We are a young equipment firm supplying contractors who clear sludge from tanks, culverts and ponds that must stay full. We need a tracked underwater dredging robot with a power cabin that also carries it between jobs.

1. We expect 40 sets a year. The first must be working at customers' sites this season, so wear parts must be easy to replace. It is a middle-priced product.
2. It works down to 20 m, clears a strip at least 700 mm wide, and creeps at 6 m/min while digging and 12 m/min otherwise.
3. It pumps about 80 m³/h of thin sludge, reaches 2.7 bar against a closed outlet and passes 15 mm solids. Our hoses are 3 inch with cam-lock couplings. Site water at 6 bar is available through a G 3/4 claw coupling.
4. It works up to 35 m from the cabin, and nobody should have to handle its supply line.
5. The robot alone passes through an opening 1.0 m square.
6. It lifts 20 kg of sludge at its front edge. A stone that jams it must not bend anything.
7. Parked for transport, the set stays within 2.0 m in every direction and 1,800 kg without oil. A crane lifts it whole, using shackles with 25 mm pins, and can also lift the robot alone.
8. Sites give 400 V three-phase through a 63 A five-pin plug. Drive power is 30 kW.
9. The operator stays ashore, drives by radio and sees the work in dark water. One stop button halts everything. Neither an electrical fault in the water nor a hand put through the cabin's openings may cause injury.
10. The maker is a steel fabricator with a machine shop. Tooling must pay for itself over 40 sets a year, so simple patterns and forming tools are the limit. Two fitters do the assembly.

The designer's answer:

**What has to go into the water**

The pump sets the power. I allow it 52 N·m at 2,290 r/min, which is 12.5 kW. An electric motor of that size on the robot would be heavy, and would bring 400 V into water with people near it. A hydraulic gear motor of 25 mL/r weighs about 4 kg. So the 30 kW motor stays ashore and drives oil pumps, and only oil, 24 V and signals go down the line. The price is a thick umbilical, 68 mm across, with four oil lines and one cable.

A tandem pump of 43 and 27 mL/r at 1,470 r/min gives about 60 L/min to the slurry pump and 37 L/min to everything else. With both relief valves open at 15.5 and 16 MPa the motor sees (43 × 15.5 + 27 × 16)/2π/0.9 = 194 N·m, or 30 kW. It draws 55 A from the 63 A supply.

The second circuit decides the speeds. The auger takes 22 L/min, and the tracks are then held to 9.4 L/min, or 8 m/min. With the auger at rest they get 17.6 L/min and run at 15 m/min.

**A head that fits a one-metre opening**

The tracks are 700 mm wide over their belts, so the head is 800 mm between its cheeks and clears the robot's own path. A 180 mm auger with flights of opposite hand moves sludge to a grille in the middle. Its slots are 16 mm wide, with 7 mm bars between them. Slots of 15 mm would leave a 15 mm stone no play, and much wider ones would let in stones that could jam the pump.

The simplest auger drive is a motor in line with the shaft. Outside the cheek it would make the robot about 1,040 mm wide, too much for the opening. I put the motor inboard, above the auger, and drive through a chain outside the cheek. The width is then about 910 mm.

The motor is 200 mL/r, relieved at 125 bar. It gives 300 N·m in work and 350 N·m at stall. At 300 N·m the chain pulls 300/0.0518 = 5.8 kN, against 62.6 kN breaking load. The 35 mm stub carries that pull 62 mm outside its bearing: 5,800 × 62/4,210 = 85 MPa, in 420 stainless with 600 MPa yield. A stone caught mid-span at stall loads the auger tube sideways with 3.9 kN, or about 77 MPa. Axial push from the flight's slope and the chain's pull can raise this to about 160 MPa, still below the 205 MPa at which 304 yields. The flights are 8 mm plate. Without friction, a stall at 350 N·m presses a flight against a stone with 350 × 2π/0.18 = 12.2 kN along the shaft. At the flight's edge that makes about 3 × 12,200/8² = 570 MPa at its root, so the flight would bend.

The head is welded from laser-cut and rolled 304, because gravel would soon scrape paint off. Each flight is a flat ring segment pressed between helical dies, one die pair per hand. The stub seats are reamed in line after welding, since the flights pull the tube crooked.

**The slurry pump**

The pump stands on the head just behind the grille, so the suction path is short. With a motor of 26 mL/r its 190 mm impeller would have a tip speed of 21.9 m/s, and 0.55u²/g would give about 27 m of water, or 2.6 bar. That is slightly under the 2.7 bar asked, so the motor is one of 25 mL/r: at 2,290 r/min the tip speed is 22.8 m/s and the same formula gives 2.85 bar. It needs up to 52 N·m, which 15.5 MPa just gives, and the first pump must show it on test. The impeller is investment-cast 420 hardened to 50 HRC, and runs 1 mm from a suction cover that unbolts. Casing, cover and bearing housing are sand-cast iron with machined joints. A silicon carbide face seal, an oil chamber and a lip seal keep grit from the bearings.

A flushing bar with four 3 mm nozzles uses the site water to loosen packed sludge.

**Tracks and lift**

Each travel drive gives 700 N·m on a 126 mm pitch radius, so the pair pulls 11 kN. A 380 kg crawler weighs 3.7 kN in air, so grip gives out long before torque. The belts rest on about 2 × 180 × 900 mm, a ground pressure near 12 kPa.

The head swings on two arms, 20° up and 15° down from its parked place. A 40/25 cylinder with 130 mm stroke raises it by pulling. The lever is shortest with the head up, at 182 mm. After umbilical losses the pull is 11.6 kN, or 2.1 kN·m. Head and 20 kg of sludge need less than 0.9 kN·m. A counterbalance valve holds the head when pressure fails.

The hard case is a jammed head with the cylinder pushing 20 kN. The ears stand 129 mm outside the tower, so the 60 × 60 × 4 top tube is bent and twisted together, to about 320 MPa with the head low. S355 takes that, but with only a tenth in hand.

Chassis plates are laser-cut S355, welded and painted. Pin and trunnion holes are reamed after welding.

**Fifty metres of umbilical over the parking bay**

The umbilical may not bend tighter than 300 mm radius, so the drum is 600 mm across. One turn takes 2.1 m. A single layer would need 24 turns and a drum 1,650 mm wide, but there are only 1,550 mm between the posts. Two layers on 828 mm fit, and leave room for bearings, gearbox and rotary union.

The reel hangs over the bay. The umbilical leaves its rear through a driven fork that lays the turns, then goes round five rollers and forward to the crawler. While the tracks run, reduced pressure on the reel motor takes up slack, and the crawler draws line off against 500 to 570 N. Nobody handles it.

The cabin is a welded frame of 60 × 60 × 3 tube with 2 mm panels. Sawing and laser cutting need no tooling at 40 sets. The frame is pilot-drilled through its panels after welding, so weld distortion does not spoil the fit. Every panel has its edges rounded before coating, because a bare laser cut can cut hands and the powder would wear there first. The front vents are slots 20 mm high. At 48 mm an arm would pass and reach the turning reel, 380 mm behind the front. Tapered guides lead the reversing crawler into the bay, up to two buffers.

Someone hooking on the crane may climb on the roof, and snow may lie there. A sheet straight on the frame would be 10 mm above the reel flanges and could carry neither. So a 3 mm sheet rests on five cross tubes of 50 × 50 × 3, bolted on above the frame once the reel is in. With snow of 2 kN/m² and a person of 100 kg, one tube takes 0.21 + 0.39 = 0.60 kN·m, or 77 MPa, and sinks 3.5 mm; the reel is 20 mm below it. The outer tubes and the sheet's folded sides close the gap to hands. The lifting eyes stand on blocks 56 mm high, so that their shackles clear the sheet. If two eyes carry 1,800 kg on slings leaning 30°, each is pulled sideways with 5.1 kN, 92 mm above the frame. That is 470 N·m, and a weld of 3 mm throat round the block sees about 32 MPa.

The oil tank holds only 234 × 494 × 635 mm, or 73 L, less than a minute of pump flow. A much wider one would run into the oil pump beside it, so I add a 12 kW air cooler.

**Control, hoses and service**

Four proportional cartridge valves sit in one manifold on the crawler, with their driver board under a sealed cover. A lit camera looks down on the auger, and two lamps flank the valves. The stop button or the remote's stop opens a safety relay: the motor contactor drops and every valve loses its supply and centres.

The slurry hose is fixed to the rear tie, which takes its drag. Between there and the pump it lies in a free bow, so the lift can move.

Frame, chassis, tank, reel, head and auger are welded first. Pump and valve block are built as units, while the running gear is fitted to the chassis and the chain drive to the head. Power pack, reel and cabinet go into the frame before the panels, and the crawler drives in last. The chain case comes off in place. To reach the suction cover and impeller, the pump is lifted off its deck after four bolts are undone from below.

**Check against the brief**

- Strip width: met, 800 mm at the scoop's lip against 700 mm. The flights reach across 696 mm of it, with a gap of 156 mm in front of the grille.
- Speeds: met by the oil flow, 8 and 15 m/min against 6 and 12. Grip in soft mud is to be tested.
- Depth of 20 m: to be tested. The auger's shaft seal is rated 10 bar against 2 bar of water.
- Pumping: to be tested. By the sum the pump reaches 2.85 bar against the 2.7 bar asked; the test must show this and 80 m³/h. At 80 m³/h, 50 m of 3 inch hose loses about 14 m of head.
- Solids: to be tested. The grille's slots are 16 mm wide, which leaves a 15 mm stone 16 − 15 = 1 mm of play. The pump must be tested with such stones.
- Reach: met. Two turns kept on the drum and the run inside the cabin leave about 43 m against 35 m.
- Supply line: missed in part. The reel tends the umbilical, which is to be tested, but the slurry and flushing hoses are still drawn out by hand. For these two the target is missed, and a powered reel for them would be a second machine to carry: may the crew handle them?
- Connections: met, with a 3 inch cam-lock for slurry and a G 3/4 claw coupling for water.
- Opening: met, about 910 mm wide and under 900 mm high with the head fully raised, for an opening of 1.0 m.
- Lift of 20 kg: met at both ends of travel, with at least 2.1 kN·m against less than 0.9 kN·m.
- Jammed stone: missed by the flights, which need thicker or stronger plate, or a lower relief pressure on the auger motor. Stub and auger tube hold by these sums. What the cylinder's 20 kN does to hood, head ears and lift arms must be worked out. Bearings, keys and motor shaft are to be tested for a permanent set.
- Transport size: met, 1,681 × 1,765 × 1,822 mm, each under 2.0 m.
- Mass: met by estimate at 1,440 kg. A sum over the pieces comes nearer 1,600 kg, also inside the limit of 1,800 kg. The first set must be weighed.
- Lifting: to be proof-tested. Four eyes with 28 mm holes carry the set, and two lugs carry the crawler.
- Supply and drive power: met, 400 V, 55 A and 30 kW.
- Operation: radio, camera and stop circuit are in place. The stop is to be tested.
- Electrical fault in the water: to be shown. The crawler gets only 24 V, from a power supply that isolates it from the mains by reinforced insulation. The first set's insulation must be tested.
- Hands through the openings: missed. The side slot is guarded and the front vents are too narrow for an arm, but one through the open bay, the open lower left side or the gaps of 25 and 40 mm beside the control cabinet can reach the turning reel. All of these need guards before the first delivery, and these have to be worked out. In the bay, crawler and umbilical must still pass, and the parked crawler's slurry hose leaves little room under the reel. On the left, the mains plug, the sight glass and the tank's cleaning cover must stay within reach.
- Wear parts and assembly by two fitters: to be timed on the first set. The flights are welded on, so a worn auger is changed whole.
- Tooling: five sand patterns with core boxes where needed, one wax mould and two pairs of flight dies, not costed.
- Cost and delivery this season: not costed, and still to be shown.

These weak spots stay open. The crawler climbs a 60 mm sill without a ramp, and at its steepest pitch I estimate only 20 mm between slurry hose and mid beam. That gap must be worked out over the whole climb, and a ramp added if it closes. The screw heads of chain case and valve cover bear on cast skin, so both castings need spot faces. Oil temperature on a hot day needs a heat balance and a long trial.

Not yet in the model that follows:

- Holding up its release: the reel guards for the bay, the lower left side and the gaps beside the control cabinet, and an auger whose flights withstand a jammed stone.
- Also to be added: spot faces under the screw heads of chain case and valve cover.

design.py (build123d, millimetres) builds the pieces and their assembly, and ends with product, the parts list, where each made piece names the folder of its shop programs. Its other words: bodies: what moves as one, the first standing still; joins: how the copies of a body hold; joints: a tree, each at 0 in the pose drawn; lifts_off: kept on by its weight, or free to be pulled out; flexible: thin and springy; stops: copies that meet at the end of a range; loops: pins that close a linkage; couples: gears, screws, belts and cables; cables: drawn only; order: each copy with the way it comes from, and how far; show: about six seconds of the product at work; comes_out: pulls right out; yearly: how many are made in a year; spec: the ratings, loads, sizes and flows of such a product; drives: what moves each axis; tools: tool points with their payload. Part 1 of 6:

FILE: design.py
"""Tracked underwater dredging robot, parked in the bay of its hydraulic power cabin."""
import math
from functools import cache

from build123d import *

# x = 0 is the crawler's centre line, y = 0 the cabin's front; the crawler faces -y.

SIDES = (-1, 1)
CLEAR = {3: 3.4, 5: 5.5, 6: 6.6, 8: 9, 10: 11, 12: 13.5, 14: 15.5, 16: 17.5}  # ISO 273 clearance holes
G18, G14, G38, G12, G34, G212 = (9.7, 0.907), (13.2, 1.337), (16.7, 1.337), (21, 1.814), (26.4, 1.814), (75.2, 2.309)  # ISO 228: diameter, pitch
LEAD_IN = 0.5
RIVET_NUT = {6: (9, 12, 6.5), 8: (11, 14, 9)}  # hole, length as set, thread; every thread in a tube's wall is one

# Cabin frame
CABIN_W, CABIN_D, CABIN_H = 1670, 1450, 1700
RIGHT = 555
LEFT, MIDDLE, SEAM = RIGHT - CABIN_W, RIGHT - CABIN_W / 2, CABIN_D / 2
TUBE, TUBE_WALL = 60, 3
HALF = TUBE / 2
DECK_Z = 970  # centre of the upper deck's tubes
DECK_TOP = DECK_Z + HALF
BAY_POST_X, STUB_RAIL_L = -855, 340
FRONT_BEAM_Y, MID_BEAM_Y = 210, 380  # the front beam lies on top of the rails, clear of the crawler as it pitches over the sill
FRONT_BEAM_TOP, DECK_SPAN = DECK_TOP + TUBE, CABIN_D - TUBE - MID_BEAM_Y - HALF
DECK_Y = MID_BEAM_Y + HALF + DECK_SPAN / 2
SIDE_RAIL_Z, SIDE_RAIL_SCREWS = 1490, (187, 317)
HALF_RAIL_L = (CABIN_D - 3 * TUBE) / 2
HALF_RAIL_Y = [SEAM + s * (HALF_RAIL_L + TUBE) / 2 for s in SIDES]
FLOOR, FLOOR_T, BEARER = TUBE, 5, 50
BEARER_X = (-625, -260, 260)
GUIDE_H, GUIDE_T, GUIDE_R, GUIDE_L, GUIDE_PLAY = 50, 8, 12, 860, 10  # steer the crawler into its bay
GUIDE_Y, GUIDE_NOSE, GUIDE_TAPER = 70, 230, 15  # their noses catch it up to 70 mm aside
BUFFER_X, BUFFER_T, BUFFER_H = 110, 10, 185  # the reversing crawler's rear tie meets these
LASHING_X, LASHING_Y = 420, (150, 1100)  # for transport, straps from the hoist lugs draw the crawler down and onto the buffers
FENDER_AT, FENDER_W, FENDER_H, FENDER_R, FENDER_TUBE = (-440, 560), 260, 590, 100, (33.7, 2.6)  # keeps the umbilical off the power pack
EYE_W, EYE_H, EYE_T, EYE_HOLE, EYE_INSET = 60, 36, 12, 28, 65
EYE_PAD = (120, 50, BEARER + 6)  # leads the eye's load into the tube's side walls, and lifts its shackle clear of the roof

# Cabin panels
PANEL_T, PANEL_INSET, PANEL_GAP, PANEL_HOLE = 2, 6, 1, 7  # the frame is drilled for the panels after welding
SCREW_OFFSET = 15  # of a screw row from the middle of its tube
SIDE_ROWS = (375, 725, 1075, 1380)
SIDE_TOP_SCREWS, SIDE_FOOT_SCREWS = (SCREW_OFFSET, 245, 470), (SCREW_OFFSET, 335)  # from the seam
VENT_ROWS, LEFT_ROWS = (1035, 1350, 1610), (DECK_Z, 1350)
REAR_LOW_ROWS, REAR_HIGH_ROWS = (120, 500, 880), (1060, 1320, 1580)
LONG_SCREWS, ROOF_SCREWS = (-520, 0, 520), (-640, -320, 0, 320, 640)  # the roof's tubes lie at its screws
VENT_FOOT, VENT_RIGHT, VENT_FLANGE = 1003, 522, 25
VENT_L, VENT_H, VENT_PITCH, VENT_COUNT, VENT_MIDDLE = 125, 20, (230, 52), (7, 12), 1338  # too narrow for an arm
PLACARD_W, PLACARD_H, PLACARD_T, PLACARD_AT = 535, 600, 1.5, (-812, 1378)
SLOT_W, SLOT_H, SLOT_R, SLOT_AT, SLOT_TRIM = 110, 420, 35, (590, 1182), 10
SLOT_GUARD_W, SLOT_GUARD_X, SLOT_GUARD_BARS = 255, RIGHT - 52, (8, 170, 20, 10)  # keeps arms from the reel: width, length, pitch and number of the slits in each of its two rows
ROOF_T, ROOF_GAP = 3, 2  # the gap is under its folded sides

# Oil tank and power pack
TANK_W, TANK_L, TANK_H, TANK_T, TANK_R = 240, 500, 635, 3, 6
TANK_X, TANK_Y, TANK_PLATE_T, TANK_RIM = -932, 322, 8, 4
TANK_TOP = FLOOR + TANK_H + 2 * TANK_PLATE_T
TANK_EAR = 34
TANK_BOLTS = [(TANK_W / 2 + 18, y) for y in (-200, -30, 140)] + [(-90, TANK_L / 2 + 18)]
BREATHER, FILTER, SUCTION, LEVEL, DRAIN = (70, -85), (-40, 150), (60, 90), (-70, -20), (75, 210)  # on the tank's top
FILTER_HOLE, FILTER_BOLTS, SUCTION_HOLE, SUCTION_BOLTS = 68, 90, 72, 104
BAFFLE_X, BAFFLE_L, BAFFLE_H = 10, 380, 480  # the oil goes round it from return filter to strainer
CLEANING_AT, CLEANING_HOLE, CLEANING_D, CLEANING_PCD, CLEANING_FLANGE_T, CLEANING_COVER_T = (100, 200), 190, 250, 220, 10, 6  # on the tank's open side
TANK_SOCKETS, TANK_SOCKET, TANK_SOCKET_HOLE = ((-120, 20), (-120, 540)), (28, 17), 19  # drain plug and sight glass
PACK_X, PACK_Y, MOUNT_H = BEARER_X[0], 780, 50  # the motor's flange face
MOTOR_H, MOTOR_FEET, MOTOR_FIRST_FOOT, MOTOR_PCD = 180, 279, 121, 300  # IEC 180L, B35
PACK_Z = FLOOR + MOUNT_H + MOTOR_H
MOUNTS = [(PACK_X + s * MOTOR_FEET / 2, PACK_Y + MOTOR_FIRST_FOOT + k * MOTOR_FEET) for s in SIDES for k in (0, 1)]
FLOOR_HOLES = MOUNTS + [(TANK_X + x, TANK_Y + y) for x, y in TANK_BOLTS]
WELD_NUT, WELD_NUT_PILOT = (19, 8.6), (14.8, 1.4)  # DIN 929 M12, under each of these holes
BELL_L, OIL_PUMP_BOLTS = 190, 146  # SAE B flange
COOLER_X, COOLER_FEET, STATION_X, STATION_FEET = 120, 215, -520, 115

# Hose reel
TETHER_D, LAYER_TURNS, TURN_PITCH, TOP_TURNS = 68, 12, 69, 9  # two full layers hold 55 m; 50 m fill one, nine turns of the second and the leads
TAILS = {"return": 34, "feed": 28, "auxiliary": 24, "drain": 19, "cable": 11}  # the umbilical's lines: DN25, DN19, DN16, DN12
TETHER_BEND = 300  # the least inside radius of the umbilical, on the drum and on the fairlead
REEL_Y, REEL_Z, REEL_X = 850, 1220, -130
REEL_D, REEL_W, REEL_T, DRUM_D, DRUM_T, REEL_SHAFT_D = 940, LAYER_TURNS * TURN_PITCH, 6, 2 * TETHER_BEND, 3, 40
REEL_SHAFT_ENDS = (-830, 548)
REEL_KEY, REEL_KEY_X = (12, 8, 80), -775
PILLOW_H, PILLOW_BOLTS, PILLOW_X = 49.2, 137, (-660, RIGHT - HALF)  # UCP208
PEDESTAL_W, PEDESTAL_T, PEDESTAL_R, PEDESTAL_TOP, PEDESTAL_SLOPES = 80, 12, 22, 300, (34, 25)
BEARING_BRACKET_W = 56
UNION_PCD, UNION_SCREWS, STAY_Y, STAY_T = 230, 6, 125, 8  # rotary union and encoder each have a torque stay
ENCODER_X, ENCODER_D, ENCODER_L = -615, 90, 40
LEAD_R, LEAD_SLOT, LEAD_ARC = 342, 76, (-96, -12)  # the umbilical's inner end passes the flange here, and is clamped and coupled outside
ANCHOR_SCREWS = [(LEAD_R + a * 52, b * 14) for a in SIDES for b in SIDES]
FAIRLEAD_AT, FAIRLEAD_ANGLES = (1012, 954), range(-80, 5, 21)  # a bow of rollers behind the reel leads the umbilical down and forward
FAIRLEAD_D, FAIRLEAD_L, FAIRLEAD_AXLE, FAIRLEAD_T, FAIRLEAD_W = 50, 850, 17, 8, 56
FAIRLEAD_R = TETHER_BEND - FAIRLEAD_D / 2
WIND_Z, WIND_STROKE, WIND_BODY, WIND_END, CARRIAGE_L = 1036, REEL_W - TURN_PITCH, (42, 44), 30, 110  # the level wind lies on the rear beam
WIND_SCREWS = [(s * (WIND_STROKE + CARRIAGE_L + WIND_END) / 2, e * SCREW_OFFSET) for s in SIDES for e in SIDES]
FORK_X = (TOP_TURNS - 1) * TURN_PITCH - WIND_STROKE / 2  # from the drum's middle, with the crawler parked
FORK_PLATE, FORK_SCREWS, FORK_GAP, FORK_ROLLER = (150, 44, 12), (60, 28), 74, (40, 80)
GEAR_PLATE, GEAR_BOLTS = (230, 150, 12), (190, 60)
GEAR_X = PILLOW_X[0] - PEDESTAL_W / 2 - GEAR_PLATE[2]

# Control cabinet
CABINET = (500, 500, 210)
CABINET_AT = (-840, HALF_RAIL_Y[1], DECK_TOP + CABINET[1] / 2)  # the middle of its back
CABINET_FEET, CABINET_BEARERS = 200, (-880, -1010)
DIN_RAIL_Z, DIN_RAIL_SCREWS = (-70, 130), 205
DOOR_W, DOOR_T, DOOR_OPENING, DOOR_SWING = 492, 16, 464, 105  # the door opens until it meets the lugs of its hinges
HINGE_X, HINGE_Y, KNUCKLE_D, KNUCKLE_L, HINGE_PIN_D = -254, 170, 12, 20, 6
LOCK_AT, LOCK_D, LOCK_SQUARE, CAM_L, CAM_T, CAM_Z = (212, -160), 14, 8, 34, 4, -3  # a quarter-turn lock; its cam's nose bears behind the cabinet's rim, opposite the door's edge
ISOLATOR_X, ISOLATOR_SHAFT = 158, 6  # the isolator sits on the rail; its handle lets the door open only when it is off
DOOR_HOLES = {"stop": (150, 175), "start": (150, 100), "reset": (150, 45), "isolator": (ISOLATOR_X, DIN_RAIL_Z[0]), "screen": (-90, 110), "antenna": (50, 205)}
DOORWAY = (565, 525, (1080, 1252))  # the left panel's opening: width, height and middle
REMOTE_AT, REMOTE_MAGNET, REMOTE_MAGNETS = (-70, -110), (20, 3), [(s * 55, e * 28) for s in SIDES for e in SIDES]
INLET_Z, INLET_SCREWS, EARTH_Z = 600, 120, 820
GLANDS = (-150, -50, 50, 150, -205)

# Tracks
TRACK_X, TRACK_W, TRACK_PITCH, TRACK_LINKS, TEETH = 260, 180, 72, 36, 11
TRACK_IN, TRACK_OUT, TREAD_OUT = 118, 140, 156  # radii round a wheel
TRACK_PITCH_R = TEETH * TRACK_PITCH / (2 * math.pi)
WHEELBASE = (TRACK_LINKS - TEETH) * TRACK_PITCH / 2
WHEEL_Z, IDLER_Y = FLOOR + TREAD_OUT, 190
SPROCKET_Y = IDLER_Y + WHEELBASE
SPROCKET_T, TOOTH_ROOT, TOOTH_TIP = 20, 26, 14
DRIVE_PILOT, DRIVE_PCD, DRIVE_BOLTS = 140, 165, 8  # the travel drive's flanges
AXLE_D, BUSH_D, BUSH_FLANGE = 25, 32, 4
RUNNING = 0.06  # off a shaft that runs in a bush
BEAM_GAP, BEAM_T, BEAM_FOOT, BEAM_TOP = 104, 8, 115, 295
BEAM_FRONT, BEAM_REAR, BEAM_ROOF_Y, DRIVE_PLATE_R = 150, 930, 330, 105
REAR_TIE_H, REAR_TIE_T, REAR_TIE_Y = 50, 12, SPROCKET_Y + 102  # holds the travel drives square against the belts' pull
DISCHARGE_RISE, DISCHARGE_HOLE, DISCHARGE_PCD, DISCHARGE_LOBE = 20, 93, 120, 78  # the slurry hose is coupled to the rear tie, which takes its drag
DISCHARGE_LEAN = 35  # the bend leans aside, so that the slurry hose's slack lies over the track and under the reel
INNER_X = TRACK_X - BEAM_GAP / 2 - BEAM_T
HUB_L = BEAM_GAP - 9
ROLLER_D, ROLLER_WAIST, ROLLER_TREAD, ROLLER_Y = 90, 46, 15, (420, 640, 860)
ROLLER_Z = WHEEL_Z - TRACK_IN + ROLLER_D / 2
IDLER_HUB, IDLER_WEB, IDLER_RIM, IDLER_RIM_R = 60, 14, 28, 100
IDLER_END_D, IDLER_AXLE_L, IDLER_TRAVEL = 20, 172, 25  # it goes this far forward to tension the belt, and as far back to fit it
TENSION_X, TENSION_Y, TENSION_LUG, TENSION_BOLT_L = 73, 244, (28, 40, 12), 110

# Chassis
CROSS_Y, CHASSIS_WALL = (380, 820), 4
TOWER_X, TOWER_T, TOWER_TOP, TOWER_NOSE = 151, 10, 512, 48
HOIST_EYE, HOIST_LUG_R, HOIST_LUG_T = (408, 585), 32, 10  # at the top tube's ends, over the crawler's centre of mass
HORN_Y, STAND_GUSSET, FIT_UP = (440, 500), (100, 80), 0.3
PIVOT = (300, 450)
TRUNNION_D, TRUNNION_T, TRUNNION_PCD, TRUNNION_L = 72, 8, 52, 34
TOP_TUBE_Y, TOP_TUBE_L = 305, 660
TOP_TUBE_TOP = TOWER_TOP + TUBE
CHASSIS_DECK_Y, CHASSIS_DECK_T = (345, 850), 6
STAND_Y, STAND_T, WATER_AT = 825, 10, (195, 650)
REST_D, REST_R, REST_X, REST_Y, REST_Z = 16, 50, -395, (540, 990), 495  # a rail that keeps the slurry hose's slack off the track
TETHER_AT, TETHER_HOLE, TETHER_PCD, DECK_WINDOW = (70, 620), 120, 144, (70, 660)

# Head: u runs back and v up from the auger's axis
AUGER = (-185, 238)
HEAD_W, CHEEK_T = 800, 12
HOOD_R, HOOD_T, LIP_L, LIP_SLOPE, HOOD_END = 100, 4, 130, 12, 35
HOOD_OUT = HOOD_R + HOOD_T
CHEEK_R, CHEEK_NOSE, CHEEK_BROW = 110, (-72, 146), (50, 122)
GRILLE_W, GRILLE_PITCH, GRILLE_COUNT, GRILLE_ARC = 16, 23, 6, (-42, 28)
DUCT_W, DUCT_START, DUCT_SLOPE, DUCT_BACK = 140, -50, 25, 196
PUMP_DECK_V, PUMP_DECK_T, PUMP_DECK_U = 112, 8, (35, 265)
RIB_X, RIB_T = 123, 8
STIFFENER_START = -12  # where the plate that closes the hood to a box leaves its back
ARM_T, ARM_EYE_R, ARM_BOLT_R, ARM_BOLTS = 15, 38, 24, ((155, 55), (230, 85), (230, 35))
AUGER_D, AUGER_TUBE, AUGER_WALL, AUGER_L = 180, 50, 8, 708
FLIGHT_PITCH, FLIGHT_T, FLIGHT_START, FLIGHT_HALVES = 180, 8, 78, 3
FLIGHT_GAP = 1  # degrees between two segments, the root gap of their butt weld
STUB_D, STUB_START, CROSS_BOLT_X, CROSS_HOLE, ORBIT_SHAFT = 35, 222, 242, 12.2, 25  # the cross hole lies deep in the socket, where the stub no longer bends
UNIT_BOLTS, SEAL_D, SEAL_W, SEAL_SHOULDER = 92, 52, 7, 38  # UCF207; shaft seal 35 x 52 x 7, which the water (2 bar at the working depth of 20 m) presses onto its shoulder
UNIT_DOWELS, DOWEL_D, DOWEL_L, DOWEL_DEPTH = [(0, s * 51) for s in SIDES], 5, 16, 8  # a round dowel and a diamond pin centre the bearing on the seal
DIAMOND_D, DIAMOND_LAND, DIAMOND_RELIEF = 4.95, 1.5, 30  # the diamond head takes up the error in the distance of the unit's two holes
CHAIN_PITCH, CHAIN_ROWS, CHAIN_TEETH, CHAIN_LINKS, CHAIN_X = 19.05, 26.11, 17, 42, 443  # ISO 606 60H-2: 5.8 kN and 25 MPa on the pins at 300 N m
CHAIN_ROLLER, CHAIN_INSIDE, CHAIN_PLATES, CHAIN_PLATE_T = 11.91, 12.57, (18.1, 15.6), 3.2  # heights of the inner and outer plates
TOOTH_W, CHAIN_HUB, CHAIN_KEY = 11.7, (80, 45), (10, 8, 40)
CHAIN_R = CHAIN_PITCH / 2 / math.sin(math.pi / CHAIN_TEETH)
SHOE_R, SHOE_WRAP = 60, math.radians(10)  # the slack run bends by twice this angle round the tensioner's shoe
CHAIN_SPAN = ((CHAIN_LINKS - CHAIN_TEETH) * CHAIN_PITCH - SHOE_WRAP * (CHAIN_TEETH * CHAIN_PITCH / math.pi + 2 * SHOE_R) + 2 * (CHAIN_R + SHOE_R) * math.tan(SHOE_WRAP)) / (1 + 1 / math.cos(SHOE_WRAP))
SHOE_RUN = (CHAIN_SPAN / 2 - (CHAIN_R + SHOE_R) * math.sin(SHOE_WRAP)) / math.cos(SHOE_WRAP)
SHOE_AT = (CHAIN_SPAN / 2, SHOE_RUN * math.sin(SHOE_WRAP) - (CHAIN_R + SHOE_R) * math.cos(SHOE_WRAP))
SHOE_SCREWS, SHOE_TRAVEL, SHOE_PLATE_T, SHOE_H = [(CHAIN_SPAN / 2 + s * 22, 25) for s in SIDES], 24, 3, 58  # takes up 1.6% of wear
CHAIN_SEAT = CHAIN_X - (CHAIN_ROWS + TOOTH_W) / 2
CHAIN_KEY_X = CHAIN_SEAT + CHAIN_HUB[1] / 2
CASE_LEAN, CASE_R, CASE_H, CASE_WALL, CASE_EDGE, CASE_FLANGE_R, CASE_FLANGE_T, CASE_SCREW_R = 5, 70, 70, 5, 14, 85, 8, 78
GASKET_T, GASKET_GAP, DRAFT, GREASE_Z = 2, 1.6, 2, 22  # gaskets are squeezed by a fifth
ORBIT_PILOT, ORBIT_BOLTS, ORBIT_RING_BEVEL = 82.55, 106.4, 2.8  # SAE A flange, sealed by an O-ring
BAR_AT, BAR_D, BAR_WALL, BAR_ENDS = (-89, 162), 32, 4, (-420, 385)
BAR_CLAMPS, CLAMP_SCREWS, BRACKET_W, BRACKET_T = (-345, 280), 52, 40, 8
NOZZLES, NOZZLE_AIM = (-225, -75, 318, 358), -75
RAM_X, RAM_PIN, RAM_SLOPE, RAM_L, RAM_CLOSED, RAM_STROKE = -290, (-10, 167), 31, 410, 339, 130  # the piston's two ends are the lift's stops
PIN_D, PIN_L, PIN_GROOVE, EAR_T, EAR_GAP, EAR_R = 20, 54, (19, 1.3), 8, 28, 22  # groove for DIN 471
STIFFENER_L = -RAM_X - EAR_GAP / 2 - EAR_T - RIB_X - RIB_T

# Slurry pump: heights from the casing's parting
PUMP_U, PUMP_Z = 140, 432
VOLUTE_H, VOLUTE_EDGE, VOLUTE_WALL = 48, 30, 8
VOLUTE_ARCS = (((0, -5), 145), ((10, -5), 135), ((10, 0), 130))  # centre and radius of each quarter
OUTLET, NOSE_R, THROAT_R = (-150, -100), 50, 30
OUTLET_D, OUTLET_TOP, OUTLET_BORE, OUTLET_SEAT, OUTLET_SEAT_L = 92, 109, 66, 74, 28
LOCK_ANGLES, LOCK_Z, LOCK_GROOVE = (90, 180), OUTLET_TOP - 14, (1.2, 8.2)  # set screws lock the outlet socket
OUTLET_ROWS = ((6, 36), (45, 20), (70, 7), (90, 1), (OUTLET_TOP, 0))  # height, flare toward the volute; its heel stands upright above the parting
COVER_D, COVER_T, COVER_BORE, COVER_PCD, INLET_D, COVER_FACE = 232, 12, 194, 213, 90, -62
DECK_BOLT_ANGLES, COVER_SCREW_ANGLES = (0, 45, 135, 180), (90, 225, 270, 315)
CROWN_D, CROWN_TOP, CROWN_BORE, CROWN_PCD = 184, 60, 90, 150
COVER_THREAD_L, CROWN_THREAD_L, RING_LEAD_IN = 12, 10, 1.5  # 4 mm of iron stay over each drill's point
HOUSING_D, HOUSING_FLANGE, HOUSING_TOP, HOUSING_FOOT, HOUSING_PCD = 96, (180, 12), 146, 42, 79
BEARING, THRUST_BEARING_W, BEARING_AT = (30, 62, 16), 23.8, (80, 124)  # a 3206 below takes the thrust, a 6206 above floats
BEARING_SPRING, BEARING_SPRING_GAP = (40.5, 61.5, 0.7), 1.2  # takes up the end play
LIP_SEAL, LIP_SEAL_Z, OIL_BORE, OIL_ROOM_D, OIL_ROOM_Z = (52, 7), 71, 48, 72, (55, 69)  # an oil chamber between face seal and lip seal
OIL_PLUG_ANGLES, OIL_PLUG_Z, OIL_WAY_D, OIL_PLUG_L = (30, 150), 66, 6, 8  # to fill and to drain it
ADAPTER_RING_BEVEL, PILOT_RING_BEVEL = 2.8, 2.1  # each holds an O-ring that keeps water from the bearings
FACE_SEAL_D, FACE_SEAT = 25, (40, 8)
ADAPTER_D, ADAPTER_T, GEAR_MOTOR_PILOT, GEAR_MOTOR_SHAFT, GEAR_MOTOR_OFFSET = 166, 16, 36.5, 18, -15.5
GEAR_MOTOR_BOLTS = [(a * 71.5 / 2, GEAR_MOTOR_OFFSET + b * 96 / 2) for a in SIDES for b in SIDES]  # European group 2 flange: rows 32.5 and 63.5 from the shaft
SHAFT_TOP, SHAFT_END, SHAFT_COLLAR, SOCKET_L = 150, -10, 37, 34
IMPELLER_D, IMPELLER_BORE, IMPELLER_HUB, HUB_Z, SHROUD_Z, VANES, VANE_T, VANE_GAP = 190, 20, 44, (-12, 24), (14, 22), 4, 8, 1
VANE_PATH = ((36, 0), (62, 48), (88, 88))  # radius and angle
IMPELLER_KEY, IMPELLER_KEY_Z, KEYWAY_DEPTH, SOCKET_KEY_L = (6, 6, 28), 7, 2.8, 26
O_RING, O_GROOVE = 3, (2.35, 4)  # cord; depth and width
SOCKET_D, SOCKET_RIM, SOCKET_H, SOCKET_THREAD_L = 90, (98, 14), 66, 26
ELBOW_Z, ELBOW_LEG = 745, 72

# Camera, on a bracket from the pump motor's adapter
CAMERA_TURN, CAMERA_REACH, CAMERA_RISE, CAMERA_DIP = -23, 250, 135, 60  # it looks down on auger, lip and the bed ahead
CAMERA_BAR, CAMERA_FOOT, CAMERA_FOOT_SCREWS = (50, 6), 60, [(70, s * 14) for s in SIDES]  # from the pump's axis
CAMERA_D, CAMERA_L, CAMERA_PAD, CAMERA_SCREWS = 44, 70, 28, 36

# Valve block
BLOCK, BLOCK_Y = (300, 90, 110), 305
BLOCK_Z = TOP_TUBE_TOP + BLOCK[2] / 2
STATIONS, WORK_PORT_Z = (-105, -35, 35, 105), 28
CAVITY, CAVITY_THREAD_L, CAVITY_SEAT = (22.2, 1.814), 14.5, (24, 15)  # size 10 four-way cavity (VC10-4): 7/8-14 thread; mouth and angle of the O-ring's seat
CAVITY_STEPS, CAVITY_NOSE = ((20.4, 22.2), (19.05, 38.1), (17.48, 54), (15.88, 63.5)), (14, 77)  # diameter and depth; the last three steps are reamed
CAVITY_LEAD = 30  # degrees of each step's lead-in; a form tool gives 20
WAYS, WAY_D = {"A": 18.3, "P": 34.1, "B": 50, "T": 71}, 6.3  # depth of each way from the rear face; they open between the seals' lands
GALLERY_Z = {"P": -26, "T": 0}  # the pressure gallery passes under the cavities
GALLERY_D, PASSAGE_D, BLOCK_BOLTS = 13, 8.5, (133, -7)
REGULATOR_DEPTH, REGULATOR_L = 12.5, 17  # a flow regulator in each work port, behind the fitting
PLUG_THREAD, PLUG_RECESS = (8, 1), (14, 4.5)  # close the cross drillings
GUARD, GUARD_Y = (340, 150, 10), 275
GUARD_SCREWS = [(x, 33) for x in (-125, -70, 0, 70, 125)]
HOOD_BOX, BOX_WALL, BOX_FLANGE_T, BOX_CORNER = (272, 80, 140), 5, 10, 16  # the valve cover
BOX_SCREWS = [(x, s * 48) for x in (-140, -48, 48, 140) for s in SIDES]
BOX_GLANDS, BOARD, BOARD_HOLES, BOARD_STANDOFF = ((106, -13), (106, 13), (-106, 0)), (180, 54, 1.6), (170, 44), 100  # the board stands on the block, behind the coils
BOARD_PLUGS, PLUG_H = {"tether": (81, -8), "left lamp": (81, 9), "right lamp": (-81, 0), "right valves": (-70, 0), "left valves": (70, 0)}, 10
LAMP_X, LAMP_Z, LAMP_Y = 229, 690, 200


def polar(r, angle, centre=(0, 0)):
    return centre[0] + r * math.cos(math.radians(angle)), centre[1] + r * math.sin(math.radians(angle))


def ring(pcd, count, start=0):
    return [polar(pcd / 2, start + 360 * k / count) for k in range(count)]


def corners(w, h):
    return [(a * w / 2, b * h / 2) for a in SIDES for b in SIDES]


LIP = polar(LIP_L, 180 + LIP_SLOPE, polar(HOOD_R, 270 + LIP_SLOPE))  # the scoop's front edge
TAIL_ROOT = polar(HOOD_OUT, HOOD_END)
HOOD_TAIL = (PUMP_DECK_V - TAIL_ROOT[1]) / math.cos(math.radians(HOOD_END))
TAIL_TIP = polar(HOOD_TAIL, HOOD_END + 90, TAIL_ROOT)
ORBIT = polar(CHAIN_SPAN, 90 - CASE_LEAN)
CASE_SCREWS = [polar(CASE_SCREW_R, a) for a in (90, 150, 210, 270)] + [polar(CASE_SCREW_R, a, (CHAIN_SPAN, 0)) for a in (-90, -30, 30, 90)] + [(CHAIN_SPAN * k / 3, s * CASE_SCREW_R) for k in (1, 2) for s in SIDES]
RAM_ROD = (AUGER[0] + RAM_PIN[0], AUGER[1] + RAM_PIN[1])
RAM_BASE = polar(RAM_L, RAM_SLOPE, RAM_ROD)
PUMP_Y = AUGER[0] + PUMP_U
WEAR_FACE = VOLUTE_WALL - VOLUTE_H
GEAR_MOTOR_Z = PUMP_Z + HOUSING_TOP + ADAPTER_T
X, Y, Z = Vector(1, 0, 0), Vector(0, 1, 0), Vector(0, 0, 1)
CUT = Mode.SUBTRACT


# Features that many pieces share

def at(origin, z=Z, x=None):
    """A place with its z, and if given its x, along these ways."""
    z = Vector(z).normalized()
    return Plane(origin=origin, z_dir=z, x_dir=x or (Y if abs(z.X) > 0.9 else X)).location


def rod(d, start, way, length, mode=Mode.ADD):
    """A round boss, or with CUT a hole."""
    with Locations(at(start, way)):
        Cylinder(d / 2, length, align=(Align.CENTER, Align.CENTER, Align.MIN), mode=mode)


def block(x, y, z, mode=Mode.ADD):
    with Locations((sum(x) / 2, sum(y) / 2, sum(z) / 2)):
        Box(abs(x[1] - x[0]), abs(y[1] - y[0]), abs(z[1] - z[0]), mode=mode)


def holes(d, points, z0, z1):
    with Locations(*[(x, y, min(z0, z1)) for x, y in points]):
        Cylinder(d / 2, abs(z1 - z0), align=(Align.CENTER, Align.CENTER, Align.MIN), mode=CUT)


def blind(d, start, way, depth):
    """A drilled hole that ends in the drill's point."""
    with Locations(at(start, way) * Rot(0, 0, 45)):
        add(drill_shape(d, depth), mode=CUT)


def bevel(d, size, mouth, way):
    """A chamfer on the mouth of a bore."""
    with Locations(at(mouth, way)):
        Cone(d / 2 + size, d / 2, size, align=(Align.CENTER, Align.CENTER, Align.MIN), mode=CUT)


def tapped(d, pitch, start, way, depth):
    """A blind thread, drilled three pitches deeper."""
    blind(round(d - pitch, 1), start, way, depth + 3 * pitch)
    rod(d, start, way, depth, CUT)


@cache
def drill_shape(d, depth):
    with BuildPart() as drill:
        spun([(0, 0), (d / 2, 0), (d / 2, depth), (0, depth + 0.3 * d)])
    return drill.part


def spun(points, mode=Mode.ADD):
    """Revolves a half section of (radius, z) about z."""
    with BuildSketch(Plane.XZ) as section:
        with BuildLine():
            Polyline(*points, close=True)
        make_face()
    revolve(section.sketch, Axis.Z, mode=mode)


def prism(w, h, r, z0, z1, centre=(0, 0), mode=Mode.ADD):
    with BuildSketch(Plane.XY.offset(z0)) as section:
        with Locations(centre):
            RectangleRounded(w, h, r)
    extrude(section.sketch, z1 - z0, mode=mode)


def hexagon(flats, z0, z1, mode=Mode.ADD):
    with BuildSketch(Plane.XY.offset(z0)) as section:
        RegularPolygon(flats / 2, 6, major_radius=False)
    extrude(section.sketch, z1 - z0, mode=mode)


def keyseat(key, shaft_d, z):
    """A DIN 6885 seat along z, open toward +x."""
    with BuildSketch(Plane.YZ.offset(shaft_d / 2 - seat_depth(key))) as seat:
        with Locations((0, z)):
            SlotOverall(key[2], key[0], rotation=90)
    extrude(seat.sketch, key[1], mode=CUT)


def seat_depth(key):
    return {6: 3.5, 8: 4, 10: 5, 12: 5}[key[0]]


def wrapped(circles):
    """The outline drawn tight round circles (centre, radius), listed anticlockwise."""
    ways = [math.degrees(math.atan2(b[1] - a[1], b[0] - a[0]) - math.acos((r - s) / math.dist(a, b))) for (a, r), (b, s) in zip(circles, circles[1:] + circles[:1])]
    with BuildSketch() as outline:
        with BuildLine():
            for k, ((a, r), (b, s)) in enumerate(zip(circles, circles[1:] + circles[:1])):
                CenterArc(a, r, ways[k - 1], (ways[k] - ways[k - 1]) % 360)
                Line(polar(r, ways[k], a), polar(s, ways[k], b))
        make_face()
    return outline.sketch


def folded(start, heading, runs, t, plane=Plane.XY):
    """The section of a bent strip. Its metal lies right of the path; a run is a length, or a bend (angle, inside radius), positive to the left."""
    with BuildSketch(plane) as section:
        with BuildLine():
            here = start
            Line(here, polar(t, heading - 90, here))
            for run in runs:
                if isinstance(run, tuple):
                    turn, side = run[0], math.copysign(90, run[0])
                    r = run[1] if turn > 0 else run[1] + t
                    centre = polar(r, heading + side, here)
                    for radius in (run[1], run[1] + t):
                        CenterArc(centre, radius, heading - side, turn)
                    heading += turn
                    here = polar(r, heading - side, centre)
                else:
                    for p in (here, polar(t, heading - 90, here)):
                        Line(p, polar(run, heading, p))
                    here = polar(run, heading, here)
            Line(here, polar(t, heading - 90, here))
        make_face()
    return section.sketch


def on_tube(face, along, across):
    return face * HALF + Z * along + (Y if face.X else X) * across


def square_tube(length, size=TUBE, wall=TUBE_WALL, mitred=False, nuts=()):
    """Square tube along z; a mitred one is longest at +x. Holes for rivet nuts: (thread, face, along, across)."""
    with BuildPart() as tube:
        with BuildSketch():
            RectangleRounded(size, size, 2 * wall)
            RectangleRounded(size - 2 * wall, size - 2 * wall, wall, mode=CUT)
        extrude(amount=length / 2, both=True)
        for s in SIDES if mitred else ():
            split(bisect_by=Plane((size / 2, 0, s * length / 2), z_dir=(1, 0, -s)))
        for d, face, *place in nuts:
            rod(RIVET_NUT[d][0], on_tube(face, *place), -face, wall, CUT)
            bevel(RIVET_NUT[d][0], LEAD_IN, on_tube(face, *place), -face)
    return tube.part


def panel(u, v, screws, t=PANEL_T, hole=PANEL_HOLE):
    """A flat sheet between the limits u and v, with its screw holes."""
    with BuildPart() as sheet:
        prism(u[1] - u[0], v[1] - v[0], 3, 0, t, (sum(u) / 2, sum(v) / 2))
        if screws:
            holes(hole, screws, 0, t)
    return sheet.part


# Cabin frame

POST_ROWS = (HALF, *SIDE_ROWS, CABIN_H - HALF)
LEFT_POST_ROWS = (*LEFT_ROWS, CABIN_H - HALF)


def rows(face, heights, across=0):
    return [(6, face, z - CABIN_H / 2, across) for z in heights]


UNIT_FEET = [x + s * half - MIDDLE for x, half in ((COOLER_X, COOLER_FEET), (STATION_X, STATION_FEET)) for s in SIDES]
NUT_HOLES = {
    "Front right post": rows(X, POST_ROWS) + rows(-Y, VENT_ROWS, -SCREW_OFFSET),
    "Front left post": rows(X, LEFT_POST_ROWS) + rows(Y, VENT_ROWS, SCREW_OFFSET),
    "Rear right post": rows(X, POST_ROWS) + rows(Y, REAR_LOW_ROWS + REAR_HIGH_ROWS),
    "Rear left post": rows(X, LEFT_POST_ROWS) + rows(-Y, REAR_LOW_ROWS + REAR_HIGH_ROWS),
    "Header": [(6, Y, p, SCREW_OFFSET) for p in LONG_SCREWS],
    "Rear sill": [(6, Y, p, 0) for p in LONG_SCREWS],
    "Top rail": [(6, Y, s * p, 0) for p in SIDE_TOP_SCREWS for s in SIDES] + [(6, X, p, 0) for p in ROOF_SCREWS],
    "Right foot rail": [(6, Y, s * p, 0) for p in SIDE_FOOT_SCREWS for s in SIDES],
    "Seam post": rows(X, SIDE_ROWS, -SCREW_OFFSET) + rows(X, SIDE_ROWS, SCREW_OFFSET),
    "Left mid post": rows(X, LEFT_ROWS) + rows(-X, [INLET_Z + s * INLET_SCREWS / 2 for s in SIDES]),
    "Side rail": [(6, Y, y - HALF_RAIL_Y[0], 0) for y in SIDE_RAIL_SCREWS],
    "Cabinet bearer": [(6, X, CABINET_AT[1] - DECK_Y + s * CABINET_FEET, 0) for s in SIDES],
    "Front beam": [(6, X, p, s * SCREW_OFFSET) for p in UNIT_FEET for s in SIDES],
    "Rear beam": [(6, Y, p, s * SCREW_OFFSET) for p in LONG_SCREWS for s in SIDES] + [(6, X, MIDDLE - REEL_X - x, y) for x, y in WIND_SCREWS],
    "Top tube": [(8, X, s * x, y) for x, y in ((BLOCK_BOLTS[0], -BLOCK_BOLTS[1]), (LAMP_X, 0)) for s in SIDES],
}


def make_front_right_post():
    return square_tube(CABIN_H, mitred=True, nuts=NUT_HOLES["Front right post"])


def make_front_left_post():
    return square_tube(CABIN_H, mitred=True, nuts=NUT_HOLES["Front left post"])


def make_rear_right_post():
    return square_tube(CABIN_H, mitred=True, nuts=NUT_HOLES["Rear right post"])


def make_rear_left_post():
    return square_tube(CABIN_H, mitred=True, nuts=NUT_HOLES["Rear left post"])


def make_header():
    return square_tube(CABIN_W, mitred=True, nuts=NUT_HOLES["Header"])


def make_front_sill():
    return square_tube(CABIN_W, mitred=True)


def make_rear_sill():
    return square_tube(CABIN_W, mitred=True, nuts=NUT_HOLES["Rear sill"])


def make_top_rail():
    return square_tube(CABIN_D - 2 * TUBE, nuts=NUT_HOLES["Top rail"])


def make_right_foot_rail():
    return square_tube(CABIN_D - 2 * TUBE, nuts=NUT_HOLES["Right foot rail"])


def make_left_foot_rail():
    return square_tube(CABIN_D - 2 * TUBE)


def make_seam_post():
    return square_tube(CABIN_H - 2 * TUBE, nuts=NUT_HOLES["Seam post"])


def make_left_mid_post():
    return square_tube(CABIN_H - 2 * TUBE, nuts=NUT_HOLES["Left mid post"])


def make_half_rail():
    return square_tube(HALF_RAIL_L)


def make_side_rail():
    return square_tube(HALF_RAIL_L, nuts=NUT_HOLES["Side rail"])


def make_cabinet_bearer():
    return square_tube(DECK_SPAN, nuts=NUT_HOLES["Cabinet bearer"])


def make_front_beam():
    return square_tube(CABIN_W - HALF, nuts=NUT_HOLES["Front beam"])


def make_mid_beam():
    return square_tube(CABIN_W - 2 * TUBE)


def make_rear_beam():
    return square_tube(CABIN_W - 2 * TUBE, nuts=NUT_HOLES["Rear beam"])


def make_bay_post():
    return square_tube(DECK_Z - HALF - TUBE)


def make_stub_rail():
    return square_tube(STUB_RAIL_L)


def make_floor_bearer():
    return square_tube(CABIN_D - 2 * TUBE, BEARER)


def guide_path():
    """The inner face of a flat bar on edge: a tapered nose from the sill, then straight along the track."""
    taper = math.radians(GUIDE_TAPER)
    x = TRACK_X - TRACK_W / 2 - GUIDE_PLAY - GUIDE_T - GUIDE_NOSE * math.sin(taper) - GUIDE_R * (1 - math.cos(taper))
    return (x, GUIDE_Y), 90 - GUIDE_TAPER, [GUIDE_NOSE, (GUIDE_TAPER, GUIDE_R), GUIDE_L]


def make_track_guide():
    with BuildPart() as guide:
        extrude(folded(*guide_path(), GUIDE_T), GUIDE_H / 2, both=True)
    return guide.part


def make_buffer():
    foot = CABIN_D - HALF - REAR_TIE_Y
    with BuildPart() as buffer:
        with BuildSketch() as outline:
            Polygon((0, 0), (foot, 0), (foot, 20), (30, BUFFER_H), (0, BUFFER_H), align=None)
            fillet(outline.vertices().group_by(Axis.Y)[-1], 8)
        extrude(amount=BUFFER_T)
    return buffer.part


def make_slot_guard():
    (w, length, pitch, count), high = SLOT_GUARD_BARS, SIDE_RAIL_Z - HALF - DECK_TOP
    with BuildPart() as guard:
        prism(SLOT_GUARD_W, high, 3, 0, PANEL_T, (0, high / 2))
        with BuildSketch():
            with Locations((0, high / 2)), GridLocations(pitch, length + 30, count, 2):
                SlotOverall(length, w, rotation=90)
        extrude(amount=PANEL_T, mode=CUT)
    return guard.part


FAIRLEAD_AXLES = [polar(FAIRLEAD_R, a, FAIRLEAD_AT) for a in FAIRLEAD_ANGLES]


def make_fairlead_bracket():
    """A cheek of the roller bow, drawn in y and z; it is notched onto the rear beam."""
    beam, under, heel = CABIN_D - TUBE, DECK_Z - HALF, CABIN_D - 2 * TUBE_WALL
    with BuildPart() as bracket:
        with BuildSketch():
            SlotArc(Edge.make_three_point_arc(*FAIRLEAD_AXLES[::2]), FAIRLEAD_W)
            Polygon(FAIRLEAD_AXLES[1], (heel, under - HALF), (heel, under), (beam, under), (beam, DECK_TOP - 10), (FAIRLEAD_AXLES[-1][0], DECK_TOP - 10), *FAIRLEAD_AXLES[3:1:-1], align=None)
        extrude(amount=FAIRLEAD_T)
        holes(CLEAR[10], FAIRLEAD_AXLES, 0, FAIRLEAD_T)
    return bracket.part


def make_fender():
    d, wall = FENDER_TUBE
    with BuildPart() as hoop:
        with BuildLine(Plane.YZ) as path:
            FilletPolyline((-FENDER_W / 2, 0), (-FENDER_W / 2, FENDER_H), (FENDER_W / 2, FENDER_H), (FENDER_W / 2, 0), radius=FENDER_R)
        with BuildSketch():
            with Locations((0, -FENDER_W / 2)):
                Circle(d / 2)
                Circle(d / 2 - wall, mode=CUT)
        sweep(path=path.line)
    return hoop.part


def make_floor_plate():
    with BuildPart() as floor:
        add(panel((LEFT + TUBE, RIGHT - TUBE), (TUBE, CABIN_D - TUBE), (), FLOOR_T))
        holes(WELD_NUT_PILOT[0], FLOOR_HOLES, 0, FLOOR_T)
    return floor.part


def make_eye_pad():
    return panel((-EYE_PAD[0] / 2, EYE_PAD[0] / 2), (-EYE_PAD[1] / 2, EYE_PAD[1] / 2), (), EYE_PAD[2])


def make_lifting_eye():
    with BuildPart() as eye:
        with BuildSketch():
            Rectangle(EYE_W, EYE_H, align=(Align.CENTER, Align.MIN))
            with Locations((0, EYE_H)):
                Circle(EYE_W / 2)
                Circle(EYE_HOLE / 2, mode=CUT)
        extrude(amount=EYE_T)
    return eye.part


# Cabin panels: each is drawn in the plane that it closes

def side_screws(s):
    posts = [(SEAM + s * (SEAM - HALF), z) for z in POST_ROWS] + [(SEAM + s * SCREW_OFFSET, z) for z in SIDE_ROWS]
    rail = [(y, SIDE_RAIL_Z) for y in SIDE_RAIL_SCREWS if s < 0]
    return posts + rail + [(SEAM + s * p, CABIN_H - HALF) for p in SIDE_TOP_SCREWS] + [(SEAM + s * p, HALF) for p in SIDE_FOOT_SCREWS]


POSTS_X = (LEFT + HALF, RIGHT - HALF)
HEADER_SCREWS = [(MIDDLE + p, CABIN_H - HALF + SCREW_OFFSET) for p in LONG_SCREWS]
VENT_SCREWS = [(x - SCREW_OFFSET, z) for x in POSTS_X for z in VENT_ROWS] + HEADER_SCREWS
LEFT_SCREWS = [(y, z) for y in (HALF, CABIN_D - HALF) for z in LEFT_POST_ROWS] + [(SEAM, z) for z in LEFT_ROWS] + [(SEAM + s * p, CABIN_H - HALF) for p in SIDE_TOP_SCREWS for s in SIDES]
REAR_LOW_SCREWS = [(x, z) for x in POSTS_X for z in REAR_LOW_ROWS] + [(MIDDLE + p, z) for p in LONG_SCREWS for z in (HALF, DECK_Z - SCREW_OFFSET)]
REAR_HIGH_SCREWS = [(x, z) for x in POSTS_X for z in REAR_HIGH_ROWS] + [(MIDDLE + p, DECK_Z + SCREW_OFFSET) for p in LONG_SCREWS] + HEADER_SCREWS
TOP_SCREWS = [(x, p) for x in POSTS_X for p in ROOF_SCREWS]  # from the seam
ACROSS, ALONG, UPRIGHT = (LEFT + PANEL_INSET, RIGHT - PANEL_INSET), (PANEL_INSET, CABIN_D - PANEL_INSET), (PANEL_INSET, CABIN_H - PANEL_T)


def make_slotted_side_panel():
    with BuildPart() as side:
        add(panel((PANEL_INSET, SEAM - PANEL_GAP), UPRIGHT, side_screws(-1)))
        prism(SLOT_W, SLOT_H, SLOT_R, 0, PANEL_T, SLOT_AT, CUT)
    return side.part


def make_plain_side_panel():
    return panel((SEAM + PANEL_GAP, CABIN_D - PANEL_INSET), UPRIGHT, side_screws(1))


def make_slot_trim():
    with BuildPart() as trim:
        prism(SLOT_W + 2 * SLOT_TRIM, SLOT_H + 2 * SLOT_TRIM, SLOT_R + SLOT_TRIM, 0, PANEL_T)
        prism(SLOT_W, SLOT_H, SLOT_R, 0, PANEL_T, mode=CUT)
    return trim.part


def make_left_panel():
    with BuildPart() as side:
        add(panel(ALONG, (DECK_Z - HALF + PANEL_INSET, UPRIGHT[1]), LEFT_SCREWS))
        prism(*DOORWAY[:2], 10, 0, PANEL_T, DOORWAY[2], CUT)
    return side.part


def make_lower_rear_panel():
    return panel(ACROSS, (PANEL_INSET, DECK_Z - PANEL_GAP), REAR_LOW_SCREWS)


def make_upper_rear_panel():
    return panel(ACROSS, (DECK_Z + PANEL_GAP, UPRIGHT[1]), REAR_HIGH_SCREWS)


def make_roof_tube():
    with BuildPart() as tube:
        add(square_tube(CABIN_W - HALF, BEARER))
        for s in SIDES:
            rod(PANEL_HOLE, (-BEARER / 2, 0, s * (CABIN_W / 2 - HALF)), X, BEARER, CUT)
    return tube.part


def roof_path():
    """The sides are folded down past the tubes' ends, almost to the top rails."""
    bend = 2 * ROOF_T
    drop = BEARER - ROOF_GAP + ROOF_T - bend
    return (ACROSS[0], ROOF_GAP - BEARER), 90, [drop, (-90, ROOF_T), ACROSS[1] - ACROSS[0] - 2 * bend, (-90, ROOF_T), drop]


def make_roof():
    """It lies between the two headers, clear of the lifting eyes."""
    with BuildPart() as roof:
        extrude(folded(*roof_path(), ROOF_T, Plane.XZ), CABIN_D / 2 - TUBE, both=True)
        holes(PANEL_HOLE, TOP_SCREWS, 0, ROOF_T)
    return roof.part


VENT_FOLD = ((LEFT + TUBE + 5, RIGHT - TUBE - 5), VENT_FOOT + 2 * PANEL_T)  # the ends and the root of the flange


def make_vent_panel():
    ends, root = VENT_FOLD
    with BuildPart() as front:
        add(panel((ACROSS[0], VENT_RIGHT), (VENT_FOOT, UPRIGHT[1]), VENT_SCREWS))
        block((ends[0] - 3, ends[1] + 3), (VENT_FOOT, root + 3), (0, PANEL_T), CUT)  # reliefs
        extrude(folded((root + 3, 0), 180, [3, (90, PANEL_T), VENT_FLANGE], PANEL_T, Plane.YZ.offset(ends[0])), ends[1] - ends[0], dir=X)  # stiffening flange
        with BuildSketch():
            with Locations((MIDDLE, VENT_MIDDLE)), GridLocations(*VENT_PITCH, *VENT_COUNT):
                SlotOverall(VENT_L, VENT_H)
        extrude(amount=PANEL_T, mode=CUT)
    return front.part


def make_placard():
    return panel((-PLACARD_W / 2, PLACARD_W / 2), (-PLACARD_H / 2, PLACARD_H / 2), (), PLACARD_T)


# Oil tank

TANK_PATH = ((TANK_W / 2 - TANK_T, -TANK_L / 2 + TANK_T), 90, [TANK_L - 2 * TANK_T - TANK_R, (90, TANK_R), TANK_W - TANK_T - TANK_R])


TANK_OPENINGS = [(CLEANING_HOLE, CLEANING_AT), *[(TANK_SOCKET_HOLE, p) for p in TANK_SOCKETS]]  # along the wall, and over the tank's floor


def make_suction_wall():
    """The long side next to the strainer, and the rear."""
    with BuildPart() as wall:
        extrude(folded(*TANK_PATH, TANK_T), TANK_H / 2, both=True)
    return wall.part


def make_tank_wall():
    """The long side with the cleaning cover, and the front."""
    with BuildPart() as wall:
        add(make_suction_wall())
        for d, (y, z) in TANK_OPENINGS:
            rod(d, (TANK_W / 2, y, z - TANK_H / 2), -X, TANK_T, CUT)
    return wall.part


def make_tank_baffle():
    return panel((-BAFFLE_L, 0), (0, BAFFLE_H), (), TANK_T)

def cleaning_disc(t, hole, bore=0):
    with BuildPart() as disc:
        rod(CLEANING_D, (0, 0, 0), Z, t)
        holes(hole, ring(CLEANING_PCD, 6), 0, t)
        if bore:
            holes(bore, [(0, 0)], 0, t)
    return disc.part


def make_cleaning_flange():
    return cleaning_disc(CLEANING_FLANGE_T, 8, CLEANING_HOLE)


def make_cleaning_gasket():
    return cleaning_disc(GASKET_T, CLEAR[8], CLEANING_HOLE)


def make_cleaning_cover():
    return cleaning_disc(CLEANING_COVER_T, CLEAR[8])


def make_tank_floor():
    return panel((-TANK_W / 2 - 2, TANK_W / 2 + TANK_EAR), (-TANK_L / 2 - TANK_RIM, TANK_L / 2 + TANK_EAR), TANK_BOLTS, TANK_PLATE_T, CLEAR[12])


def make_tank_top():
    with BuildPart() as top:
        prism(TANK_W + 4, TANK_L + 2 * TANK_RIM, 5, 0, TANK_PLATE_T)
        holes(G34[0], (BREATHER, LEVEL), 0, TANK_PLATE_T)
        holes(SUCTION_HOLE, (SUCTION,), 0, TANK_PLATE_T)
        holes(8, [(SUCTION[0], SUCTION[1] + s * SUCTION_BOLTS / 2) for s in SIDES], 0, TANK_PLATE_T)
        holes(G12[0], (DRAIN,), 0, TANK_PLATE_T)
        holes(FILTER_HOLE, (FILTER,), 0, TANK_PLATE_T)
        holes(8, [(FILTER[0] + s * FILTER_BOLTS / 2, FILTER[1]) for s in SIDES], 0, TANK_PLATE_T)
    return top.part


# Hose reel

PILLOW_RISE = REEL_Z - PILLOW_H - DECK_TOP


def pedestal_path():
    """A flat bar bent to a trestle from the mid beam to the rear beam, drawn about the middle of its top."""
    rise, bends, halves = PILLOW_RISE - PEDESTAL_T, 2 * PEDESTAL_R + PEDESTAL_T, []
    reaches = [DECK_SPAN / 2 + TUBE - 10 + s * (DECK_Y - REEL_Y) for s in SIDES]
    for reach, slope in zip(reaches, PEDESTAL_SLOPES):
        turn = math.radians(slope)
        leg = (rise - bends * (1 - math.cos(turn))) / math.sin(turn)
        foot = reach - PEDESTAL_TOP / 2 - leg * math.cos(turn) - bends * math.sin(turn)
        halves.append([foot, (slope, PEDESTAL_R), leg, (-slope, PEDESTAL_R)])
    return (-reaches[0], -rise), 0, [*halves[0], PEDESTAL_TOP, *halves[1][::-1]]


def bearing_bracket_path():
    """From the seam post back under the pillow block, and down onto the rail."""
    start = SEAM + HALF - REEL_Y
    return (start, 0), 0, [PEDESTAL_TOP / 2 - start, (-90, PEDESTAL_R), PILLOW_RISE - PEDESTAL_R - PEDESTAL_T]


def pillow_seat(path, width):
    with BuildPart() as seat:
        extrude(folded(*path, PEDESTAL_T, Plane.YZ), width / 2, both=True)
        holes(CLEAR[14], [(0, s * PILLOW_BOLTS / 2) for s in SIDES], -PEDESTAL_T, 0)
        holes(CLEAR[10], [(0, STAY_Y)], -PEDESTAL_T, 0)
    return seat.part


def make_pedestal():
    return pillow_seat(pedestal_path(), PEDESTAL_W)


def make_bearing_bracket():
    return pillow_seat(bearing_bracket_path(), BEARING_BRACKET_W)


def make_gear_plate():
    with BuildPart() as plate:
        prism(*GEAR_PLATE[:2], 10, 0, GEAR_PLATE[2])
        with BuildSketch():  # the reel's shaft drops in from above
            with Locations((0, GEAR_PLATE[1] / 2)):
                SlotCenterToCenter(GEAR_PLATE[1], REEL_SHAFT_D + 20, rotation=90)
        extrude(amount=GEAR_PLATE[2], mode=CUT)
        holes(10, corners(*GEAR_BOLTS), 0, GEAR_PLATE[2])
    return plate.part


def make_reel_flange():
    """Without windows, which would shear past the pedestal."""
    with BuildPart() as flange:
        rod(REEL_D, (0, 0, 0), Z, REEL_T)
        holes(REEL_SHAFT_D + 0.4, [(0, 0)], 0, REEL_T)
    return flange.part


def make_union_flange():
    with BuildPart() as flange:
        add(make_reel_flange())
        with BuildSketch():
            SlotArc(Edge.make_three_point_arc(*(polar(LEAD_R, a) for a in (LEAD_ARC[0], sum(LEAD_ARC) / 2, LEAD_ARC[1]))), LEAD_SLOT)
        extrude(amount=REEL_T, mode=CUT)
        holes(6, ring(UNION_PCD, UNION_SCREWS, 30) + ANCHOR_SCREWS, 0, REEL_T)
    return flange.part


def make_reel_drum():
    with BuildPart() as drum:
        with BuildSketch():
            Circle(DRUM_D / 2)
            Circle(DRUM_D / 2 - DRUM_T, mode=CUT)
        extrude(amount=REEL_W / 2, both=True)
    return drum.part


def make_reel_shaft():
    with BuildPart() as shaft:
        rod(REEL_SHAFT_D, (0, 0, REEL_SHAFT_ENDS[0]), Z, REEL_SHAFT_ENDS[1] - REEL_SHAFT_ENDS[0])
        keyseat(REEL_KEY, REEL_SHAFT_D, REEL_KEY_X)
    return shaft.part


FORK_STUDS = [(s * (FORK_GAP + FORK_ROLLER[0]) / 2, 0) for s in SIDES]


def make_fork_plate():
    with BuildPart() as plate:
        prism(*FORK_PLATE[:2], 8, 0, FORK_PLATE[2])
        holes(CLEAR[6], corners(*FORK_SCREWS), 0, FORK_PLATE[2])
        holes(12, FORK_STUDS, 0, FORK_PLATE[2])
    return plate.part


# Undercarriage: side plates are drawn in y and z

def beam_plate(rear):
    with BuildPart() as plate:
        prism(rear - BEAM_FRONT, BEAM_TOP - BEAM_FOOT, 25, 0, BEAM_T, ((rear + BEAM_FRONT) / 2, (BEAM_TOP + BEAM_FOOT) / 2))
        with BuildSketch():  # the idler's axle slides here
            with Locations((IDLER_Y + IDLER_TRAVEL - 50, WHEEL_Z)):
                SlotCenterToCenter(100, IDLER_END_D + 0.4)
        extrude(amount=BEAM_T, mode=CUT)
        holes(CLEAR[12], [(y, ROLLER_Z) for y in ROLLER_Y], 0, BEAM_T)
    return plate.part


def make_outer_beam_plate():
    with BuildPart() as plate:
        add(beam_plate(BEAM_REAR))
        for y, z in zip(ROLLER_Y, ROLLER_Y[1:]):  # mud windows
            prism(120, 60, 25, 0, BEAM_T, ((y + z) / 2, WHEEL_Z), CUT)
    return plate.part


def make_inner_beam_plate():
    with BuildPart() as plate:
        add(beam_plate(SPROCKET_Y))
        rod(2 * DRIVE_PLATE_R, (SPROCKET_Y, WHEEL_Z, 0), Z, BEAM_T)
        holes(DRIVE_PILOT + 0.4, [(SPROCKET_Y, WHEEL_Z)], 0, BEAM_T)
        holes(CLEAR[10], [(SPROCKET_Y + y, WHEEL_Z + z) for y, z in ring(DRIVE_PCD, DRIVE_BOLTS, 22.5)], 0, BEAM_T)
    return plate.part


def make_beam_roof():
    return panel((-BEAM_GAP / 2, BEAM_GAP / 2), (BEAM_ROOF_Y, BEAM_REAR - 25), (), BEAM_T)


def make_rear_tie():
    lobe, ends = ((0, DISCHARGE_RISE), DISCHARGE_LOBE), [((s * (INNER_X - TUBE), 0), REAR_TIE_H / 2 - 1) for s in SIDES]
    with BuildPart() as tie:
        add(panel((-INNER_X, INNER_X), (-REAR_TIE_H / 2, REAR_TIE_H / 2), (), REAR_TIE_T))
        extrude(wrapped([ends[0], lobe, ends[1], lobe]), REAR_TIE_T, dir=Z)
        holes(DISCHARGE_HOLE, [lobe[0]], 0, REAR_TIE_T)
        holes(CLEAR[8], [(x, DISCHARGE_RISE + z) for x, z in ring(DISCHARGE_PCD, 4, 45 + DISCHARGE_LEAN)], 0, REAR_TIE_T)
    return tie.part


def make_tension_lug():
    with BuildPart() as lug:
        block((0, TENSION_LUG[0]), (-TENSION_LUG[1] / 2, TENSION_LUG[1] / 2), (0, TENSION_LUG[2]))
        holes(CLEAR[10], [(TENSION_X - BEAM_GAP / 2 - BEAM_T, 0)], 0, TENSION_LUG[2])
    return lug.part


def make_cross_tube():
    return square_tube(2 * INNER_X, wall=CHASSIS_WALL)


def make_top_tube():
    return square_tube(TOP_TUBE_L, wall=CHASSIS_WALL, nuts=NUT_HOLES["Top tube"])
